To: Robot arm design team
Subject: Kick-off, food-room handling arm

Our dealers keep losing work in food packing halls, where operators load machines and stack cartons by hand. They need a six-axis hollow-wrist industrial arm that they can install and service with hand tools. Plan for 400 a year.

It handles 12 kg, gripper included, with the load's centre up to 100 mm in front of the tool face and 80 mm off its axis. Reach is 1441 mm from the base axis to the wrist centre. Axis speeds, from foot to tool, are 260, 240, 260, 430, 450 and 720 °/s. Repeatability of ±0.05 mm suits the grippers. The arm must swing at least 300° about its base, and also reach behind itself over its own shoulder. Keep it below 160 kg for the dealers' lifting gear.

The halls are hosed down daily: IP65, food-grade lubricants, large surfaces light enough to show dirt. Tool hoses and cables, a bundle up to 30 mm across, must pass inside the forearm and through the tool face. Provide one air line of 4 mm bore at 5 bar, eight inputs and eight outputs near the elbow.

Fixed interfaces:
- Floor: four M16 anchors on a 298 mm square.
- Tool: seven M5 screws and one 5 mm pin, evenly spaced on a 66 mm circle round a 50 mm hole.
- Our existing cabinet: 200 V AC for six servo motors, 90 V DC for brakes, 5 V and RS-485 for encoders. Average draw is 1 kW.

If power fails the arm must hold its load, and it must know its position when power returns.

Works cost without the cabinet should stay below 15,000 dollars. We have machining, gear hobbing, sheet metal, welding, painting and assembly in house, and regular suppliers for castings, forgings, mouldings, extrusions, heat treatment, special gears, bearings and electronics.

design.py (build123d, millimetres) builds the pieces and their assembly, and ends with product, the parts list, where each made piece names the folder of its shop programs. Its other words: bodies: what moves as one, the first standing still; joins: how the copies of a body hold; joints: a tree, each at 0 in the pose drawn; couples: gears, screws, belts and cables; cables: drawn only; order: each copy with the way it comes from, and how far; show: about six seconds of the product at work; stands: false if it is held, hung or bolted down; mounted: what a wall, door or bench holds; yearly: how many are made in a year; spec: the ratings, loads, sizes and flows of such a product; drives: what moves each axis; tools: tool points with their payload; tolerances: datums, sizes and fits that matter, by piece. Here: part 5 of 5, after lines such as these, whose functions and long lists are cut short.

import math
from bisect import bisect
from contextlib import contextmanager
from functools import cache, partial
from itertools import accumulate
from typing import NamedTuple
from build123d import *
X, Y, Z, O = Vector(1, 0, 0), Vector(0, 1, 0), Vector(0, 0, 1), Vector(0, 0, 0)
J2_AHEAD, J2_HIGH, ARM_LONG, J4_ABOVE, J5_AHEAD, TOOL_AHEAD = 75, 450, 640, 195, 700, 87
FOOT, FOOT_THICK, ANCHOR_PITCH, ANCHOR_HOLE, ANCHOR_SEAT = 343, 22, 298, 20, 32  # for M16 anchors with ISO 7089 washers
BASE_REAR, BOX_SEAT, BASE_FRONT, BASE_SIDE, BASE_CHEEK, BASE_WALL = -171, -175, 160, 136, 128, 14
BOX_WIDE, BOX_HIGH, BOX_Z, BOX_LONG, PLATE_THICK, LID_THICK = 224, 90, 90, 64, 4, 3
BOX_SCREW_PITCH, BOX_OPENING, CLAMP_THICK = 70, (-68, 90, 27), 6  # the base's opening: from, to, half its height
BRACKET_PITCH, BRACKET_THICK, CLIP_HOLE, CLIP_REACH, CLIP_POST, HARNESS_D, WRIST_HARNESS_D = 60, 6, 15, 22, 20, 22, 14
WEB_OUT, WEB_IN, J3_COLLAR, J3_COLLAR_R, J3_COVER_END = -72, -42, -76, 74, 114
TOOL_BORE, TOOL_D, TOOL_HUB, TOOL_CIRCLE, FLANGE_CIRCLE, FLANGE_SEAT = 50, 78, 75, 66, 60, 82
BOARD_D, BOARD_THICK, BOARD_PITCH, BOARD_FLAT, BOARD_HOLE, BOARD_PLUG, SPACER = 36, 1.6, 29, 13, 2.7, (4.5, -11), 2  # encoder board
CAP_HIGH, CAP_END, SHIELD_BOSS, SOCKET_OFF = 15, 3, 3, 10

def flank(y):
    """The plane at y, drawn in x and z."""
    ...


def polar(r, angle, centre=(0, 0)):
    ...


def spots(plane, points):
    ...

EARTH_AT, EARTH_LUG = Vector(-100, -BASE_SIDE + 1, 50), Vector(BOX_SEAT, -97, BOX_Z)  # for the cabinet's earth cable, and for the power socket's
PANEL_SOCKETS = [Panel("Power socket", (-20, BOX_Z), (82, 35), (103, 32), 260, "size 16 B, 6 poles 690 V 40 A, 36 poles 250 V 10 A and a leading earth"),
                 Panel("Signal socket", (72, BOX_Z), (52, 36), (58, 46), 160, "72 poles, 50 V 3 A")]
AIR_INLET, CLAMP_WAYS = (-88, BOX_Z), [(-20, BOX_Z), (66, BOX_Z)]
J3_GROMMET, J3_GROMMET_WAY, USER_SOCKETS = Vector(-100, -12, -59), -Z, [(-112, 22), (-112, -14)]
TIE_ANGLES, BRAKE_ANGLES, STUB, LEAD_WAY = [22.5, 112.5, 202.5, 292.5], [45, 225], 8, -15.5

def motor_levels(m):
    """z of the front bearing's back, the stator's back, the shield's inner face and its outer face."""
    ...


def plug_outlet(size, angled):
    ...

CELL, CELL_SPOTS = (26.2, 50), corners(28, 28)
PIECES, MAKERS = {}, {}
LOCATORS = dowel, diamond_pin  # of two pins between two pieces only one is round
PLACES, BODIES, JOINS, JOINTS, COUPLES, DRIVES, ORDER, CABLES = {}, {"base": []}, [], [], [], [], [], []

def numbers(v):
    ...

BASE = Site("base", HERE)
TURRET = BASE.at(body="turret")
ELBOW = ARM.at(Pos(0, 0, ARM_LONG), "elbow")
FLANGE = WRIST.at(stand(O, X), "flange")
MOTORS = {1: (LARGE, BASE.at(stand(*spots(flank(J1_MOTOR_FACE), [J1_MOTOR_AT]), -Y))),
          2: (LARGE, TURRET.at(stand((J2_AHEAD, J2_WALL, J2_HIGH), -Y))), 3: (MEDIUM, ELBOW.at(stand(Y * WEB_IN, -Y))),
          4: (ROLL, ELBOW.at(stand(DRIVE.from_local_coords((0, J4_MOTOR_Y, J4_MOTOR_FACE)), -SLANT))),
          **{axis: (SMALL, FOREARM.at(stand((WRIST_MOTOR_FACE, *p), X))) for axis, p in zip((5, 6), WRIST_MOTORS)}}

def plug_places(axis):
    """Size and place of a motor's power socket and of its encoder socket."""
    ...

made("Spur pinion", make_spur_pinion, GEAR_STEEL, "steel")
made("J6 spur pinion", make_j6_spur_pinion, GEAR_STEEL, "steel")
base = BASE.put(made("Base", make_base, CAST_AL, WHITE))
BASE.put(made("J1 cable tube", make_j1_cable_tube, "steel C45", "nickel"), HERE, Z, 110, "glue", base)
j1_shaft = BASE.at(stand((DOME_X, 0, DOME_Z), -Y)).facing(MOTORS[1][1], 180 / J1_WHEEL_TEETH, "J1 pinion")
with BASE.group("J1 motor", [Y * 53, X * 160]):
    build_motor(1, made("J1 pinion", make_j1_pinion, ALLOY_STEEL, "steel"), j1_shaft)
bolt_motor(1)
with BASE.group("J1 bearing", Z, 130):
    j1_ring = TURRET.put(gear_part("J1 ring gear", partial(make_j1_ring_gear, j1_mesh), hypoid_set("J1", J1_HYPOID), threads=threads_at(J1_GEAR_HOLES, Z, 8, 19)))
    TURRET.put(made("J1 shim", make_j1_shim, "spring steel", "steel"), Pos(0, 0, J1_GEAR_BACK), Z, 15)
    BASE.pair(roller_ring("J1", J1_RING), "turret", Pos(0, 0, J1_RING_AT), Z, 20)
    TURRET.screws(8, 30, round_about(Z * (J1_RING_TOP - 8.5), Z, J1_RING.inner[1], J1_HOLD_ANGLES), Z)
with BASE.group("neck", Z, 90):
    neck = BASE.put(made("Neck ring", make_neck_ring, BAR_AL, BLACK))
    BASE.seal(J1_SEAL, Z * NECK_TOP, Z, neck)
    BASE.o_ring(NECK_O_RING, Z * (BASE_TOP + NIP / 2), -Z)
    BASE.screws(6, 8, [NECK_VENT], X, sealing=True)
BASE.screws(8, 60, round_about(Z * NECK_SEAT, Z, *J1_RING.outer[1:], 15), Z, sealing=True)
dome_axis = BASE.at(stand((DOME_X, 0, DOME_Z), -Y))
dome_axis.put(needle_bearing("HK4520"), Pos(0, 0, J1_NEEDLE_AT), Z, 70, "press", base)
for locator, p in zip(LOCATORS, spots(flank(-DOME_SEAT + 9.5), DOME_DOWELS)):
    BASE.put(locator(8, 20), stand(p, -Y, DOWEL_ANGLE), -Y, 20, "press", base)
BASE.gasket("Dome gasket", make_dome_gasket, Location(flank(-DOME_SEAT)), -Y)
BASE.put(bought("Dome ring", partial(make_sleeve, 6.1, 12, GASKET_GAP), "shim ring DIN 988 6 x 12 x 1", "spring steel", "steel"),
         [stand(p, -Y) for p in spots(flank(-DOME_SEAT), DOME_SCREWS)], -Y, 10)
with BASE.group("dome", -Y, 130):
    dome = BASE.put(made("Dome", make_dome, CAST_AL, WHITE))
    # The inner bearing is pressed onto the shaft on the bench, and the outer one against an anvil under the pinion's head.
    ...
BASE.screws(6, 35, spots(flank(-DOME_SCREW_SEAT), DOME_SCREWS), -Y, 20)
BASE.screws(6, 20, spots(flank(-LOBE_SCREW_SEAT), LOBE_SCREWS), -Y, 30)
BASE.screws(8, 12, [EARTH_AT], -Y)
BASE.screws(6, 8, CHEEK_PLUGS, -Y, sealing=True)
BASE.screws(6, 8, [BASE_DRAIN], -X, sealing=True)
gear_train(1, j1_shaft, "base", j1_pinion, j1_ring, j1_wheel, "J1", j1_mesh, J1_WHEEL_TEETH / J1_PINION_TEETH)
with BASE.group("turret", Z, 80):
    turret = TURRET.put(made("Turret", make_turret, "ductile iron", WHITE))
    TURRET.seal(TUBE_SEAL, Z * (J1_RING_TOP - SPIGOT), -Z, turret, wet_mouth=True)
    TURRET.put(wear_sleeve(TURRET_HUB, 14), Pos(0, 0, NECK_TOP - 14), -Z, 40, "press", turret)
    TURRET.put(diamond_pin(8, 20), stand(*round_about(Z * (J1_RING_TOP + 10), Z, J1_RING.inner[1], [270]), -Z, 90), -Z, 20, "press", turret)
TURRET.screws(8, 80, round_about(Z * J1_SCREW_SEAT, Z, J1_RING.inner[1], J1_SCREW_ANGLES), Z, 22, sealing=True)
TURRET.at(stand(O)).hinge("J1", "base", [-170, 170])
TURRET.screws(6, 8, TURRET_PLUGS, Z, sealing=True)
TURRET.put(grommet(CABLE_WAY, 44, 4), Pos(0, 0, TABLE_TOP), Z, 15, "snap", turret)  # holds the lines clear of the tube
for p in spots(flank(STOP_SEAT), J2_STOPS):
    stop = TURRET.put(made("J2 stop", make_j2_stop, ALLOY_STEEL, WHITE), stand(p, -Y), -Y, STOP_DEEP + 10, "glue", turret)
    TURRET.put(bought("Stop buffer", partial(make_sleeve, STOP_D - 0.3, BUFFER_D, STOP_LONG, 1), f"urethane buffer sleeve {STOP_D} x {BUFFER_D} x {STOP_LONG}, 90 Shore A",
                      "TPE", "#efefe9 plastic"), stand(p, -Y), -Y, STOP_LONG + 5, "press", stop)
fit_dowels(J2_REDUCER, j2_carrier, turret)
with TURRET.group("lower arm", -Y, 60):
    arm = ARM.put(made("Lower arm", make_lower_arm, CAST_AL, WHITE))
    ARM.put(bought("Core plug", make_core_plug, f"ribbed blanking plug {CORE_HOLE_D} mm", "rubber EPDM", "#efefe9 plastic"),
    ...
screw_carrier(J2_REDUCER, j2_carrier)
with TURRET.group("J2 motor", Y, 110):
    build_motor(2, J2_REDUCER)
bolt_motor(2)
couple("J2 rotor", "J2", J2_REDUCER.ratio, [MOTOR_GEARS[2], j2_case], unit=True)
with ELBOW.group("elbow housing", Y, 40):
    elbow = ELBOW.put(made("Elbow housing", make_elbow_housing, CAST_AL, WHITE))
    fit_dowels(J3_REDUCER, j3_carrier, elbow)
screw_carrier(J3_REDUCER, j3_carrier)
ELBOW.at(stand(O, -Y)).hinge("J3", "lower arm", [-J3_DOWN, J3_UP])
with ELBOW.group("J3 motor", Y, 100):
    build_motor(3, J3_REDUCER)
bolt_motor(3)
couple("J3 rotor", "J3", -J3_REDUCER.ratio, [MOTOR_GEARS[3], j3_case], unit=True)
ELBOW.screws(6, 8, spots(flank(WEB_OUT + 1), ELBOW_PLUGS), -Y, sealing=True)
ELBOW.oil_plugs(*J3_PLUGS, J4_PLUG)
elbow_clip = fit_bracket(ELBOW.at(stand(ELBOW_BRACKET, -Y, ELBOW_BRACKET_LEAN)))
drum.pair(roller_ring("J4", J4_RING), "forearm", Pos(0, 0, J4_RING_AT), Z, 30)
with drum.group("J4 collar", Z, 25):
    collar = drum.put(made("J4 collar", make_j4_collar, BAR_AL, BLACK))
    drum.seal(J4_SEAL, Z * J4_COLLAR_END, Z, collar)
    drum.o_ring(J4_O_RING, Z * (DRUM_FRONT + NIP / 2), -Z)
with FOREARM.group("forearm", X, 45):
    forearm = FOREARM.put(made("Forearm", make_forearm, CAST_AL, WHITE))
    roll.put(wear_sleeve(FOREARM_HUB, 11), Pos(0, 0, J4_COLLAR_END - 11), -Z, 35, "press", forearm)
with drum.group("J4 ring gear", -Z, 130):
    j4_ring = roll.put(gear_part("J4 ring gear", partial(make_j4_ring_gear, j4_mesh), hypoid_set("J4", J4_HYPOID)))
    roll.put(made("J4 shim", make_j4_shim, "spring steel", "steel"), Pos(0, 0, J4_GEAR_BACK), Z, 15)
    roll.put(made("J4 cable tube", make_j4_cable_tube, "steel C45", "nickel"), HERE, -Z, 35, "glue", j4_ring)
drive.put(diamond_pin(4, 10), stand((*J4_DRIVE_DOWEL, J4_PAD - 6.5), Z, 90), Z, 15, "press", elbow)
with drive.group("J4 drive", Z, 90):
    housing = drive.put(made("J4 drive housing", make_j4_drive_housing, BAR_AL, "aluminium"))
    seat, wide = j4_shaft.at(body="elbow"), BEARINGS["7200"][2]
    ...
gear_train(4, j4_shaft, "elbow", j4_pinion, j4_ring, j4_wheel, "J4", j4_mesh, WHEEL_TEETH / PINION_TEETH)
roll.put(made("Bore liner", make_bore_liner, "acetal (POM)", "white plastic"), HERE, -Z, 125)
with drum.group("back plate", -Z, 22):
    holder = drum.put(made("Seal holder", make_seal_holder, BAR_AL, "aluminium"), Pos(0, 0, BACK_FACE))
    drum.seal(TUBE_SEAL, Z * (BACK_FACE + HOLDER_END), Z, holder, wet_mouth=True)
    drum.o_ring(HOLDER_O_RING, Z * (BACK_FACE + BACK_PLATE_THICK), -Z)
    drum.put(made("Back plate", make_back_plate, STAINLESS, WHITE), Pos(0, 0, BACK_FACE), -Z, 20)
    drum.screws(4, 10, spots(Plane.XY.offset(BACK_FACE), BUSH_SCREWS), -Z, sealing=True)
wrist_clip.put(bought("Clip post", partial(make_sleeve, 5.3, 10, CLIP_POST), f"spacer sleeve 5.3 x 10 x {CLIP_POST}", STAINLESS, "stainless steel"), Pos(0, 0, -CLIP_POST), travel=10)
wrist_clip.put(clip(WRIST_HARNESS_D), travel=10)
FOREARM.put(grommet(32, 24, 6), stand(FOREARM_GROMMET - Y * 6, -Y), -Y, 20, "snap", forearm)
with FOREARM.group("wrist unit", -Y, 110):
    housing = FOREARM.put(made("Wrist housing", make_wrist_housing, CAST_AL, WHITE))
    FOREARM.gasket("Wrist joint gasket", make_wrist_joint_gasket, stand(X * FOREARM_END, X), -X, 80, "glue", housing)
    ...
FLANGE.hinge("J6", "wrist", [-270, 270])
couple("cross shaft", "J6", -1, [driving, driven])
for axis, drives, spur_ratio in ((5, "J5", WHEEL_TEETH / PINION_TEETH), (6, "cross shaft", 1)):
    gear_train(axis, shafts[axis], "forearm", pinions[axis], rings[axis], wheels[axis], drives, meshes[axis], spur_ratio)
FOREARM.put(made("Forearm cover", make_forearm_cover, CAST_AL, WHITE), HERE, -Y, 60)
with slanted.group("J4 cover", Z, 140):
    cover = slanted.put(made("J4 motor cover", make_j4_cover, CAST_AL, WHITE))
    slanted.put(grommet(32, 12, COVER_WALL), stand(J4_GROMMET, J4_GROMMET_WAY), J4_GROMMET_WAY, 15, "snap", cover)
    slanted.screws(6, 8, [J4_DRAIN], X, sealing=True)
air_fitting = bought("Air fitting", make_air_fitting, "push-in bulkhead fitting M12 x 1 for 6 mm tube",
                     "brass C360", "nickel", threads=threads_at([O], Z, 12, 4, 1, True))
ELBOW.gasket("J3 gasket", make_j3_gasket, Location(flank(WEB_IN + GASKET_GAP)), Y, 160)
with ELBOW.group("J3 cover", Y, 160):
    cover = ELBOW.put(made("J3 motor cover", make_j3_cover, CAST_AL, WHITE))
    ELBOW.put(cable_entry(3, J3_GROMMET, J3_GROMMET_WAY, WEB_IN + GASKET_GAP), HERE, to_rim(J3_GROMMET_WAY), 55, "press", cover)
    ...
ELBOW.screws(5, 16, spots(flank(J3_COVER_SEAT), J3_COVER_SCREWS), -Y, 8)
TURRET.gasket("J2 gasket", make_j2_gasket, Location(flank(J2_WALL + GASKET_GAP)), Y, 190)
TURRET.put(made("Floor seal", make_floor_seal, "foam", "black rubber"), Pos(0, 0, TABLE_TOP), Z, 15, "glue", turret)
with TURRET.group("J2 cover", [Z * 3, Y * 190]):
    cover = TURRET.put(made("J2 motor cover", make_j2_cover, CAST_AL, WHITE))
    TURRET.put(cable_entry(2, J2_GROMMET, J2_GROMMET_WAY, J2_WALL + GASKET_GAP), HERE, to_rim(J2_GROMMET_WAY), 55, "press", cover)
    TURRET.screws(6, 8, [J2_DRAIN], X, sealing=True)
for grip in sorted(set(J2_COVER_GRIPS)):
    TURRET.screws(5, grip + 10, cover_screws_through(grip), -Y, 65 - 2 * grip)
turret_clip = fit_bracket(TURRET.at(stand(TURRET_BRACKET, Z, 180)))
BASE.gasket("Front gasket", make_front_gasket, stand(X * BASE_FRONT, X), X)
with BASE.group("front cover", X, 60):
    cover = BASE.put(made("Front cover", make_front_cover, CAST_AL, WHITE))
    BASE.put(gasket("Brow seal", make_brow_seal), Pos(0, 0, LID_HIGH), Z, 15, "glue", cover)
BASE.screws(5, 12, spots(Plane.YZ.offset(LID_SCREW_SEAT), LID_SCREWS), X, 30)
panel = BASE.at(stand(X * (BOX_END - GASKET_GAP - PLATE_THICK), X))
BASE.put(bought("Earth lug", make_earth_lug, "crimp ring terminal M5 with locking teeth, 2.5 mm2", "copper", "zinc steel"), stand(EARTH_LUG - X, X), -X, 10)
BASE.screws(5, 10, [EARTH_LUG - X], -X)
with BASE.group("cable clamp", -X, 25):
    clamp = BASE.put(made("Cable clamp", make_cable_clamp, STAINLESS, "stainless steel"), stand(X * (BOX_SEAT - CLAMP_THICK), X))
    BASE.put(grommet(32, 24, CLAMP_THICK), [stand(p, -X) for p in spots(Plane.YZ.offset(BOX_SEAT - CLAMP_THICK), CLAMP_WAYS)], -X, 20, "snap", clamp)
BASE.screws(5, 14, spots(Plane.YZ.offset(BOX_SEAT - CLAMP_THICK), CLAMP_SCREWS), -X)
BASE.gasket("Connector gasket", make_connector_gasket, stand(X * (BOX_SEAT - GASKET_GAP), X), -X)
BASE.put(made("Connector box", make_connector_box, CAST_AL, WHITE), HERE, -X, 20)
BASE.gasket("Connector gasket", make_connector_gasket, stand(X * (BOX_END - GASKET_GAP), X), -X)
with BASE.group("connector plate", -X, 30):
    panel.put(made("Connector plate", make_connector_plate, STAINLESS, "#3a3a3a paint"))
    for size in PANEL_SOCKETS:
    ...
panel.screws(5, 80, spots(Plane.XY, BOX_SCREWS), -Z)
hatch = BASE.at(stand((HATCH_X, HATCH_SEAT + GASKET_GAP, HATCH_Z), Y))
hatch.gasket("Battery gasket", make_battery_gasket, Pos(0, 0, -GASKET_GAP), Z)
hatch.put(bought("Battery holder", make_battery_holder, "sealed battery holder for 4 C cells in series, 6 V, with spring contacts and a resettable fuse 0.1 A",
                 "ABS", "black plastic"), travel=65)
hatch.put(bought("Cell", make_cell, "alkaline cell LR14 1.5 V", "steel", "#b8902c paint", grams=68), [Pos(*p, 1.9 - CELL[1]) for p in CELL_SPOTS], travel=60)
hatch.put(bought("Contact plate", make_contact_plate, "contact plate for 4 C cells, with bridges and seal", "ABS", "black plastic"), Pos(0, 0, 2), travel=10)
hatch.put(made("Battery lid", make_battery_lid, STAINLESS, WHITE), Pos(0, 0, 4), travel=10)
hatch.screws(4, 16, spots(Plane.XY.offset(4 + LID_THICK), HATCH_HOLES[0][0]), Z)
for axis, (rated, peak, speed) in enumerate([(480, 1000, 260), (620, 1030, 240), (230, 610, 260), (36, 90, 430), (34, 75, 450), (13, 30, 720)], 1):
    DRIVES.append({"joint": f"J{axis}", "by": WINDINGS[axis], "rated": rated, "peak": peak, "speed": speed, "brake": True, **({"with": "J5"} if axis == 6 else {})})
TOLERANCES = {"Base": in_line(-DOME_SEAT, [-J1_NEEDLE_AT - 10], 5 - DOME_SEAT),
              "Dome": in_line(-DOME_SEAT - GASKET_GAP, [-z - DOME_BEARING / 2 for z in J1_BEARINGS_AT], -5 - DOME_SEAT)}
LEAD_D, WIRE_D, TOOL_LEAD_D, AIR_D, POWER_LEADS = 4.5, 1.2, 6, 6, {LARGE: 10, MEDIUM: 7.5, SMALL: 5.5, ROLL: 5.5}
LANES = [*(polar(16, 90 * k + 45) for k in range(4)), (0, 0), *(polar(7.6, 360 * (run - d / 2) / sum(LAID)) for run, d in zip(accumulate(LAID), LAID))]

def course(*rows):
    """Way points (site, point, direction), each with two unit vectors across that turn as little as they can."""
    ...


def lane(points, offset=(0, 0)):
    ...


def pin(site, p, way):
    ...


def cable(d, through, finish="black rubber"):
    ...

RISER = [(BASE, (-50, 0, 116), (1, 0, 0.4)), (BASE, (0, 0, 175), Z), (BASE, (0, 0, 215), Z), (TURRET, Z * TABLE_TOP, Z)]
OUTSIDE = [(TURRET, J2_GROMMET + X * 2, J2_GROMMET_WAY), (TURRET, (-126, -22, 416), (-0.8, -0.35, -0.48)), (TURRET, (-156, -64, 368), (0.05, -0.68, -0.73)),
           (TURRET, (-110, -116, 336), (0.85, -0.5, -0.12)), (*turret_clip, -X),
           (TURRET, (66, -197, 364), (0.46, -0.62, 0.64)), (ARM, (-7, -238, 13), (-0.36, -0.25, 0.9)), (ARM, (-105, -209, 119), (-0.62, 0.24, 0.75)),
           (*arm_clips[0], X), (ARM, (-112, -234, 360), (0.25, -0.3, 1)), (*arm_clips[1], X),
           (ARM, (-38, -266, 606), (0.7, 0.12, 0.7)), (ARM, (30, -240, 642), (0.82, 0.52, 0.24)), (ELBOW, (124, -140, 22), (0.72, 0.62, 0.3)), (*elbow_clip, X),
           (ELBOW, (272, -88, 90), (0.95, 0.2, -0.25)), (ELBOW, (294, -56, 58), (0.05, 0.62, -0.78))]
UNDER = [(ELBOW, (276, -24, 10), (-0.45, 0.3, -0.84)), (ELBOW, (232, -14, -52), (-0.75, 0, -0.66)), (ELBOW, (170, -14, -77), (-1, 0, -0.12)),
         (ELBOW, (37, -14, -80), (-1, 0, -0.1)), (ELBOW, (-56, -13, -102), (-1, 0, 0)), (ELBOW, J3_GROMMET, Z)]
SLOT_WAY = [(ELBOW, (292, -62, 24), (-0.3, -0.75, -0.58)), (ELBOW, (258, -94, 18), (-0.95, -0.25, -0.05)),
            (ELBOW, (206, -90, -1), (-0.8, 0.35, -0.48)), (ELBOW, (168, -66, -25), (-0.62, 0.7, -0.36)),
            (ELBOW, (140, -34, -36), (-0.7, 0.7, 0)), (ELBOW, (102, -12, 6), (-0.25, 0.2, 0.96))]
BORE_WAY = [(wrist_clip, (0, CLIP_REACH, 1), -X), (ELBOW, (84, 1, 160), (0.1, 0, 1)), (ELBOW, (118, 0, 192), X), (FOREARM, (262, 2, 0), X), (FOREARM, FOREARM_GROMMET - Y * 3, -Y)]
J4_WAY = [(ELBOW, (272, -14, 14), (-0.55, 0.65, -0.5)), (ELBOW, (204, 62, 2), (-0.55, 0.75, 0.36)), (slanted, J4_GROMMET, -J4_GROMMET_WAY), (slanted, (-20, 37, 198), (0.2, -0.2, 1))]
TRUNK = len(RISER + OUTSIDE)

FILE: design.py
WAYS = {2: course(*RISER), 3: course(*RISER, *OUTSIDE, *UNDER), 4: course(*RISER, *OUTSIDE, *J4_WAY), 5: course(*RISER, *OUTSIDE, *SLOT_WAY, *BORE_WAY)}
WAYS[6], WAYS[1] = WAYS[5], []
LAST = {(1, 0): [pin(BASE, (-90, 24, 92), (0.8, 0.6, 0)), pin(BASE, (-36, 58, 92), X)], (2, 0): [pin(TURRET, (-8, 30, 385), (0, 0.7, 0.7))],
        (2, 1): [pin(TURRET, (14, 24, 366), (0.5, 0.85, 0)), pin(TURRET, (70, 100, 368), (0.45, 0.85, 0.2))],
        (3, 0): [pin(ELBOW, (-98, 6, -30), (0.5, 0.8, 0))], (3, 1): [pin(ELBOW, (-92, 40, -14), (0.1, 1, 0.15))]}


def run(start, clamp, way, number, branch, ending, d, finish="black rubber"):
    """One line from the connector plate through its clamp, in its own lane of the trunk and of its branch, to its ending."""
    held = polar(7, 120 * (number // 2) + 60 * (number > 5), clamp) if number < 12 else clamp
    first = (*start, 4) if start == AIR_INLET else (start[0] + 1.4 * (held[0] - clamp[0]), start[1] + held[1] - clamp[1], 14)
    cable(d, [pin(panel, first, Z), pin(BASE, (BOX_SEAT - CLAMP_THICK / 2, *held), X), *lane(way[:TRUNK], LANES[number]),
              *lane(way[TRUNK:], polar(4.6 if way is WAYS[3] else 3.6, 90 * branch)), *ending], finish)


for axis, (m, motor) in MOTORS.items():
    for k, (kind, place) in enumerate(plug_places(axis)):
        tip, way = plug_outlet(kind, axis < 5)
        run(PANEL_SOCKETS[k].at, CLAMP_WAYS[k], WAYS[axis], 2 * axis + k - 2, k + 2 * (axis == 6),
            [*LAST.get((axis, k), []), pin(motor.at(place), tip, -way)], LEAD_D if k else POWER_LEADS[m])
tool_socket, air_outlet = ([pin(ELBOW, p, Y)] for p in spots(flank(J3_COVER_END - 4), USER_SOCKETS))
run(PANEL_SOCKETS[1].at, CLAMP_WAYS[1], WAYS[3], 12, 2, tool_socket, TOOL_LEAD_D)
run(AIR_INLET, CLAMP_WAYS[0], WAYS[3], 13, 3, air_outlet, AIR_D, "blue plastic")
cable(3, [pin(hatch, (0, 0, -CELL[1] - 1), -Z), pin(BASE, (BOX_SEAT, CLAMP_WAYS[1][0] + 10, BOX_Z), -X), pin(panel, (PANEL_SOCKETS[1].at[0] + 18, BOX_Z, 14), -Z)], "red plastic")
cable(3.5, [pin(panel, (PANEL_SOCKETS[0].at[0] - 34, BOX_Z + 12, 14), Z), pin(BASE, EARTH_LUG + (-12, 16, 27), (0.3, -1, 0)), pin(BASE, EARTH_LUG + (-2, 0, 14), -Z)],
      "green plastic")
for axis, (m, motor) in MOTORS.items():
    # Inside each motor: windings and brake to the power socket, the board to the encoder socket.
    _, back, inner, outer = motor_levels(m)
    power, signal = (place * Pos(0, 0, -kind.long) for kind, place in plug_places(axis))
    coil = m.stator[0] / 2 - 3.5
    for k, colour in enumerate(("red", "white", "black", "green", "yellow", "yellow")):  # three phases, the stack's earth, the brake's pair
        u, v = polar(1.3 if m.compact else 4, 60 * k)
        if m.compact:
            start = pin(motor, (u, -coil, back), -Z) if k < 4 else pin(motor, (u, -0.37 * m.brake[0], inner + 6), (0, -0.5, -1))
            way = [pin(motor, (u, LEAD_WAY + v, z), -Z) for z in (inner + 1, outer - SHIELD_BOSS - 2)]
        else:
            start, way = pin(motor, (-coil, 3 * k - 4.5, back), (-0.3, 0, -1)) if k < 4 else pin(motor, (-m.brake[0] / 2, 4 * k - 18, power.position.Z - 3), -X), []
        cable(WIRE_D if m.compact or k > 3 else 2 * WIRE_D, [start, *way, pin(motor.at(power), (u, v, 0), Z)], colour + " plastic")
    header = (BOARD_PLUG[0], -BOARD_PLUG[1] - 3, outer - SHIELD_BOSS - SPACER - BOARD_THICK - 1.6)  # its mouth looks across the board
    cable(0.8, [pin(motor, header, -Y), pin(motor.at(signal), O, Z)], "grey plastic")  # a flat lead of six wires
cable(HARNESS_D, lane(WAYS[3][len(RISER):]))  # the sleeve over the outside run
cable(WRIST_HARNESS_D, lane(WAYS[5][TRUNK - 1:-2]))  # the sleeve over the wrist's leads


def copies(piece):
    shape = MAKERS[piece]()
    return [place * shape for place in PLACES[piece]]


if __name__ == "__main__":
    assembly = Compound(children=[
        *copies("Spur pinion"),  # Spur pinion
        *copies("J6 spur pinion"),  # J6 spur pinion
        *copies("Base"),  # Base
        *copies("J1 cable tube"),  # J1 cable tube
        *copies("J1 pinion"),  # J1 pinion
        *copies("J1 motor flange"),  # J1 motor flange
        *copies("Large motor shaft"),  # Large motor shaft
        *copies("Large motor frame"),  # Large motor frame
        *copies("Magnet holder"),  # Magnet holder
        *copies("Large motor shield"),  # Large motor shield
        *copies("Encoder board"),  # Encoder board
        *copies("Large encoder cap"),  # Large encoder cap
        *copies("J1 shim"),  # J1 shim
        *copies("Neck ring"),  # Neck ring
        *copies("Dome gasket"),  # Dome gasket
        *copies("Dome"),  # Dome
        *copies("J1 wheel"),  # J1 wheel
        *copies("J1 spacer"),  # J1 spacer
        *copies("Pinion cap"),  # Pinion cap
        *copies("Turret"),  # Turret
        *copies("J2 stop"),  # J2 stop
        *copies("Lower arm"),  # Lower arm
        *copies("Harness bracket"),  # Harness bracket
        *copies("Large motor flange"),  # Large motor flange
        *copies("Elbow housing"),  # Elbow housing
        *copies("Medium motor flange"),  # Medium motor flange
        *copies("Medium motor shaft"),  # Medium motor shaft
        *copies("Medium motor frame"),  # Medium motor frame
        *copies("Medium motor shield"),  # Medium motor shield
        *copies("J4 collar"),  # J4 collar
        *copies("Forearm"),  # Forearm
        *copies("J4 shim"),  # J4 shim
        *copies("J4 cable tube"),  # J4 cable tube
        *copies("J4 drive housing"),  # J4 drive housing
        *copies("Spur wheel"),  # Spur wheel
        *copies("J4 motor plate"),  # J4 motor plate
        *copies("J4 motor flange"),  # J4 motor flange
        *copies("J4 motor shaft"),  # J4 motor shaft
        *copies("J4 motor frame"),  # J4 motor frame
        *copies("J4 motor shield"),  # J4 motor shield
        *copies("Small encoder cap"),  # Small encoder cap
        *copies("Back gasket"),  # Back gasket
        *copies("Bore liner"),  # Bore liner
        *copies("Seal holder"),  # Seal holder
        *copies("Back plate"),  # Back plate
        *copies("Wrist housing"),  # Wrist housing
        *copies("Wrist joint gasket"),  # Wrist joint gasket
        *copies("Wrist body"),  # Wrist body
        *copies("J6 gasket"),  # J6 gasket
        *copies("J6 collar"),  # J6 collar
        *copies("Tool flange"),  # Tool flange
        *copies("J5 hub"),  # J5 hub
        *copies("J5 shim"),  # J5 shim
        *copies("J6 spur wheel"),  # J6 spur wheel
        *copies("Wrist gasket"),  # Wrist gasket
        *copies("Wrist cover"),  # Wrist cover
        *copies("Wrist motor plate"),  # Wrist motor plate
        *copies("Small motor flange"),  # Small motor flange
        *copies("Small motor shaft"),  # Small motor shaft
        *copies("Small motor frame"),  # Small motor frame
        *copies("Small motor shield"),  # Small motor shield
        *copies("Forearm gasket"),  # Forearm gasket
        *copies("Forearm cover"),  # Forearm cover
        *copies("J4 gasket"),  # J4 gasket
        *copies("J4 motor cover"),  # J4 motor cover
        *copies("J3 gasket"),  # J3 gasket
        *copies("J3 motor cover"),  # J3 motor cover
        *copies("J2 gasket"),  # J2 gasket
        *copies("Floor seal"),  # Floor seal
        *copies("J2 motor cover"),  # J2 motor cover
        *copies("Front gasket"),  # Front gasket
        *copies("Front cover"),  # Front cover
        *copies("Brow seal"),  # Brow seal
        *copies("Cable clamp"),  # Cable clamp
        *copies("Connector gasket"),  # Connector gasket
        *copies("Connector box"),  # Connector box
        *copies("Connector plate"),  # Connector plate
        *copies("Battery gasket"),  # Battery gasket
        *copies("Battery lid"),  # Battery lid
        *copies("Lip seal 25x40"),  # Lip seal 25x40
        *copies("O ring 114x2.5"),  # O ring 114x2.5
        *copies("Large motor rotor"),  # Large motor rotor
        *copies("Bearing 6205 outer ring"),  # Bearing 6205 outer ring
        *copies("Bearing 6205 inner ring"),  # Bearing 6205 inner ring
        *copies("Large motor stator"),  # Large motor stator
        *copies("Dowel 4x10"),  # Dowel 4x10
        *copies("Large motor brake"),  # Large motor brake
        *copies("Large motor brake disc"),  # Large motor brake disc
        *copies("Bearing 6203 outer ring"),  # Bearing 6203 outer ring
        *copies("Bearing 6203 inner ring"),  # Bearing 6203 inner ring
        *copies("Encoder magnet"),  # Encoder magnet

        *copies("Wave washer 40"),  # Wave washer 40
        *copies("Screw M4x16"),  # Screw M4x16
        *copies("Screw M6x130"),  # Screw M6x130
        *copies("Board spacer"),  # Board spacer
        *copies("Screw M2.5x8"),  # Screw M2.5x8
        *copies("Screw M4x20"),  # Screw M4x20
        *copies("Large motor socket"),  # Large motor socket
        *copies("Encoder socket"),  # Encoder socket
        *copies("Key 6x18"),  # Key 6x18
        *copies("Washer M8"),  # Washer M8
        *copies("Screw M8x20"),  # Screw M8x20
        *copies("Sealing screw M8x20"),  # Sealing screw M8x20
        *copies("Large motor plug angled"),  # Large motor plug angled
        *copies("Encoder plug angled"),  # Encoder plug angled
        *copies("J1 ring gear"),  # J1 ring gear
        *copies("J1 bearing outer ring"),  # J1 bearing outer ring
        *copies("J1 bearing inner ring"),  # J1 bearing inner ring
        *copies("Screw M8x30"),  # Screw M8x30
        *copies("Lip seal 130x160"),  # Lip seal 130x160
        *copies("O ring 218x2.5"),  # O ring 218x2.5
        *copies("Sealing screw M6x8"),  # Sealing screw M6x8
        *copies("Sealing screw M8x60"),  # Sealing screw M8x60
        *copies("Needle bearing HK4520"),  # Needle bearing HK4520
        *copies("Dowel 8x20"),  # Dowel 8x20
        *copies("Diamond pin 8x20"),  # Diamond pin 8x20
        *copies("Dome ring"),  # Dome ring
        *copies("J1 hypoid pinion"),  # J1 hypoid pinion
        *copies("Key 10x20"),  # Key 10x20
        *copies("Bearing 32007 outer ring"),  # Bearing 32007 outer ring
        *copies("Bearing 32007 inner ring"),  # Bearing 32007 inner ring
        *copies("Locknut"),  # Locknut
        *copies("O ring 70x2.5"),  # O ring 70x2.5
        *copies("Screw M5x12"),  # Screw M5x12
        *copies("Sealing screw M8x10"),  # Sealing screw M8x10
        *copies("Screw M6x35"),  # Screw M6x35
        *copies("Screw M6x20"),  # Screw M6x20
        *copies("Screw M8x12"),  # Screw M8x12
        *copies("Lip seal 65x80"),  # Lip seal 65x80
        *copies("Wear sleeve 130"),  # Wear sleeve 130
        *copies("Sealing screw M8x80"),  # Sealing screw M8x80
        *copies("Grommet 56x4"),  # Grommet 56x4
        *copies("Stop buffer"),  # Stop buffer
        *copies("Diamond pin 6x14"),  # Diamond pin 6x14
        *copies("O ring 95x1.5"),  # O ring 95x1.5
        *copies("Core plug"),  # Core plug
        *copies("Screw M5x14"),  # Screw M5x14
        *copies("Harness clip 22"),  # Harness clip 22
        *copies("Screw M5x8"),  # Screw M5x8
        *copies("Harness post"),  # Harness post
        *copies("O ring 133x1.5"),  # O ring 133x1.5
        *copies("O ring 107x1.5"),  # O ring 107x1.5
        *copies("J2 reducer carrier"),  # J2 reducer carrier
        *copies("J2 reducer case"),  # J2 reducer case
        *copies("J3 reducer carrier"),  # J3 reducer carrier
        *copies("J3 reducer case"),  # J3 reducer case
        *copies("Screw M5x35"),  # Screw M5x35
        *copies("Carrier washer"),  # Carrier washer
        *copies("Screw M8x25"),  # Screw M8x25
        *copies("J2 input gear"),  # J2 input gear
        *copies("O ring 77x1.5"),  # O ring 77x1.5
        *copies("Lip seal 17x28"),  # Lip seal 17x28
        *copies("O ring 82x1.5"),  # O ring 82x1.5
        *copies("Medium motor rotor"),  # Medium motor rotor
        *copies("Bearing 6003 outer ring"),  # Bearing 6003 outer ring
        *copies("Bearing 6003 inner ring"),  # Bearing 6003 inner ring
        *copies("Medium motor stator"),  # Medium motor stator
        *copies("Dowel 4x8"),  # Dowel 4x8
        *copies("Medium motor brake"),  # Medium motor brake
        *copies("Medium motor brake disc"),  # Medium motor brake disc
        *copies("Bearing 6001 outer ring"),  # Bearing 6001 outer ring
        *copies("Bearing 6001 inner ring"),  # Bearing 6001 inner ring
        *copies("Wave washer 28"),  # Wave washer 28
        *copies("Through bolt M4x105"),  # Through bolt M4x105
        *copies("Key 5x14"),  # Key 5x14
        *copies("J3 input gear"),  # J3 input gear
        *copies("Screw M6x25"),  # Screw M6x25
        *copies("Oil plug"),  # Oil plug
        *copies("J4 bearing outer ring"),  # J4 bearing outer ring
        *copies("J4 bearing inner ring"),  # J4 bearing inner ring
        *copies("Lip seal 95x110"),  # Lip seal 95x110
        *copies("O ring 148x2.5"),  # O ring 148x2.5
        *copies("Sealing screw M5x40"),  # Sealing screw M5x40
        *copies("Wear sleeve 95"),  # Wear sleeve 95
        *copies("J4 ring gear"),  # J4 ring gear
        *copies("Screw M5x45"),  # Screw M5x45
        *copies("O ring 60x1.5"),  # O ring 60x1.5
        *copies("Diamond pin 4x10"),  # Diamond pin 4x10
        *copies("Shim 26x31.8"),  # Shim 26x31.8
        *copies("J4 hypoid pinion"),  # J4 hypoid pinion
        *copies("Bearing 7201 outer ring"),  # Bearing 7201 outer ring
        *copies("Bearing 7201 inner ring"),  # Bearing 7201 inner ring
        *copies("Bearing spacer 5.5"),  # Bearing spacer 5.5
        *copies("Bearing 7200 outer ring"),  # Bearing 7200 outer ring
        *copies("Bearing 7200 inner ring"),  # Bearing 7200 inner ring
        *copies("Key 3x8"),  # Key 3x8
        *copies("Washer M4"),  # Washer M4
        *copies("Screw M4x12"),  # Screw M4x12
        *copies("O ring 52x1.5"),  # O ring 52x1.5
        *copies("Lip seal 10x18"),  # Lip seal 10x18
        *copies("J4 motor rotor"),  # J4 motor rotor
        *copies("Bearing 6900 outer ring"),  # Bearing 6900 outer ring
        *copies("Bearing 6900 inner ring"),  # Bearing 6900 inner ring
        *copies("J4 motor stator"),  # J4 motor stator
        *copies("Small motor brake"),  # Small motor brake
        *copies("Small motor brake disc"),  # Small motor brake disc
        *copies("Bearing 688 outer ring"),  # Bearing 688 outer ring
        *copies("Bearing 688 inner ring"),  # Bearing 688 inner ring
        *copies("Wave washer 16"),  # Wave washer 16
        *copies("Lead bush"),  # Lead bush
        *copies("Screw M2.5x12"),  # Screw M2.5x12
        *copies("Screw M3x75"),  # Screw M3x75
        *copies("Screw M2.5x20"),  # Screw M2.5x20
        *copies("Small motor socket"),  # Small motor socket
        *copies("Key 2x6"),  # Key 2x6
        *copies("Washer M3"),  # Washer M3
        *copies("Screw M3x8"),  # Screw M3x8
        *copies("Screw M3x14"),  # Screw M3x14
        *copies("Small motor plug angled"),  # Small motor plug angled
        *copies("Screw M5x25"),  # Screw M5x25
        *copies("O ring 108x2.5"),  # O ring 108x2.5
        *copies("Sealing screw M4x10"),  # Sealing screw M4x10
        *copies("Clip post"),  # Clip post
        *copies("Harness clip 14"),  # Harness clip 14
        *copies("Grommet 32x6"),  # Grommet 32x6
        *copies("Dowel 6x14"),  # Dowel 6x14
        *copies("Lip seal 45x55"),  # Lip seal 45x55
        *copies("J5 bearing outer ring"),  # J5 bearing outer ring
        *copies("J5 bearing inner ring"),  # J5 bearing inner ring
        *copies("Sealing screw M3x12"),  # Sealing screw M3x12
        *copies("Lip seal 55x63"),  # Lip seal 55x63
        *copies("Driven bevel gear"),  # Driven bevel gear
        *copies("Shim 70.1x75"),  # Shim 70.1x75
        *copies("J6 bearing outer ring"),  # J6 bearing outer ring
        *copies("J6 bearing inner ring"),  # J6 bearing inner ring
        *copies("Lip seal 75x85"),  # Lip seal 75x85
        *copies("Screw M3x20"),  # Screw M3x20
        *copies("Wear sleeve 75"),  # Wear sleeve 75
        *copies("Screw M4x30"),  # Screw M4x30
        *copies("Needle bearing HK1512"),  # Needle bearing HK1512
        *copies("Wear sleeve 45"),  # Wear sleeve 45
        *copies("Shim 25.1x42"),  # Shim 25.1x42
        *copies("Axial washer AS2542"),  # Axial washer AS2542
        *copies("Axial needle bearing AXK2542"),  # Axial needle bearing AXK2542
        *copies("Driving bevel gear"),  # Driving bevel gear
        *copies("J5 ring gear"),  # J5 ring gear
        *copies("Needle bearing HK1210"),  # Needle bearing HK1210
        *copies("Shim 24x29.8"),  # Shim 24x29.8
        *copies("J5 hypoid pinion"),  # J5 hypoid pinion
        *copies("Bearing spacer 7"),  # Bearing spacer 7
        *copies("Clamp ring"),  # Clamp ring
        *copies("J6 hypoid pinion"),  # J6 hypoid pinion
        *copies("Thrust washer"),  # Thrust washer
        *copies("Shim 7x13"),  # Shim 7x13
        *copies("J6 ring gear"),  # J6 ring gear
        *copies("Screw M6x16"),  # Screw M6x16
        *copies("Screw M4x14"),  # Screw M4x14
        *copies("Diamond pin 4x8"),  # Diamond pin 4x8
        *copies("O ring 42x1.5"),  # O ring 42x1.5
        *copies("Small motor rotor"),  # Small motor rotor
        *copies("Small motor stator"),  # Small motor stator
        *copies("Through bolt M3x100"),  # Through bolt M3x100
        *copies("Small motor plug straight"),  # Small motor plug straight
        *copies("Encoder plug straight"),  # Encoder plug straight
        *copies("Screw M5x20"),  # Screw M5x20
        *copies("Screw M3x12"),  # Screw M3x12
        *copies("Screw M3x30"),  # Screw M3x30
        *copies("Screw M3x45"),  # Screw M3x45
        *copies("Grommet 32x5"),  # Grommet 32x5
        *copies("Air fitting"),  # Air fitting
        *copies("J3 cable entry"),  # J3 cable entry
        *copies("Tool socket"),  # Tool socket
        *copies("Socket cap"),  # Socket cap
        *copies("Screw M5x16"),  # Screw M5x16
        *copies("J2 cable entry"),  # J2 cable entry
        *copies("Earth lug"),  # Earth lug
        *copies("Screw M5x10"),  # Screw M5x10
        *copies("Power flange gasket"),  # Power flange gasket
        *copies("Power socket"),  # Power socket
        *copies("Signal flange gasket"),  # Signal flange gasket
        *copies("Signal socket"),  # Signal socket
        *copies("Screw M5x80"),  # Screw M5x80
        *copies("Battery holder"),  # Battery holder
        *copies("Cell"),  # Cell
        *copies("Contact plate"),  # Contact plate
    ])

# Supply, all from the cabinet through the two sockets on the base:
#   motors 200 V AC from the six-axis amplifier, 9 A (27 peak) for J1 and J2, on the power socket's 40 A poles; 4.5 A (14) for J3 on pairs of its 10 A poles; 2.6 A (8) for J4 to J6 on single ones; one lead to each motor's power plug
#   earth: the power socket's earth pole to its lug on the base, and a core of each power lead, over the plug's leading contact, to the motor's stack and frame, and so to the link that carries it
#   brakes 90 V DC, 0.3 A at most each, from the amplifier's brake outputs: two cores of the same power lead
#   encoders 5 V DC, 40 mA each, and their RS-485 pair to the axis card: signal socket, one encoder lead to each motor's encoder plug and board
#   encoder back-up 6 V DC, under 1 mA, from the four cells through the holder's fuse: battery lead to the signal socket, and from there two cores of each encoder lead
#   tool 24 V DC 1.5 A, 8 inputs and 8 outputs: signal socket to the socket on the elbow; air: inlet on the base to the fitting on the elbow
#   the breaker, each rail's fuse and the two-channel stop circuit are in the cabinet: the stop opens the amplifier's contactors and takes the brakes' supply away
product = {
    "name": "Six-axis hollow-wrist robot, 12 kg, 1441 mm", "yearly": 400,
    "pieces": PIECES, "bodies": BODIES, "joins": JOINS,
    "joints": sorted(JOINTS, key=lambda joint: ("range" not in joint, joint["name"])), "couples": COUPLES, "drives": DRIVES, "cables": CABLES, "order": ORDER,
    "tools": [{"on": flange, "at": numbers(FLANGE.point(Z * TOOL_AHEAD)), "payload_kg": 12}],
    "tolerances": TOLERANCES,
    "stands": False, "mounted": [base],  # by four M16 anchors, which the user supplies
    "show": [{"move": {"J1": -50, "J2": 52, "J3": -8, "J5": -44}, "seconds": 1.2}, {"move": {"J2": 66, "J3": -10, "J5": -28, "J6": 90}, "seconds": 0.6},
             {"move": {"J2": 30, "J3": 6, "J5": -80}, "seconds": 0.7},
             {"move": {"J1": 125, "J2": 40, "J3": 20, "J4": 90, "J5": 65, "J6": -180}, "seconds": 1.6},
             {"move": {"J2": 62, "J3": -6, "J4": 0, "J5": -36, "J6": -90}, "seconds": 0.9},
             {"move": {"J1": 0, "J2": 0, "J3": 0, "J4": 0, "J5": 0, "J6": 0}, "seconds": 1.3}],
    "spec": {"grams": 145000, "ip": 65, "watts": 1000, "mates": [[base, f"holes {ANCHOR_PITCH}"], [flange, f"PCD {TOOL_CIRCLE}"]],
             "flows": [{"of": "air", "bar": 5, "bore": 4, "in": numbers(panel.point(Vector(*AIR_INLET, -2))),
                        "out": numbers(ELBOW.point(*spots(flank(J3_COVER_END + 2), USER_SOCKETS[1:])))}]},
}
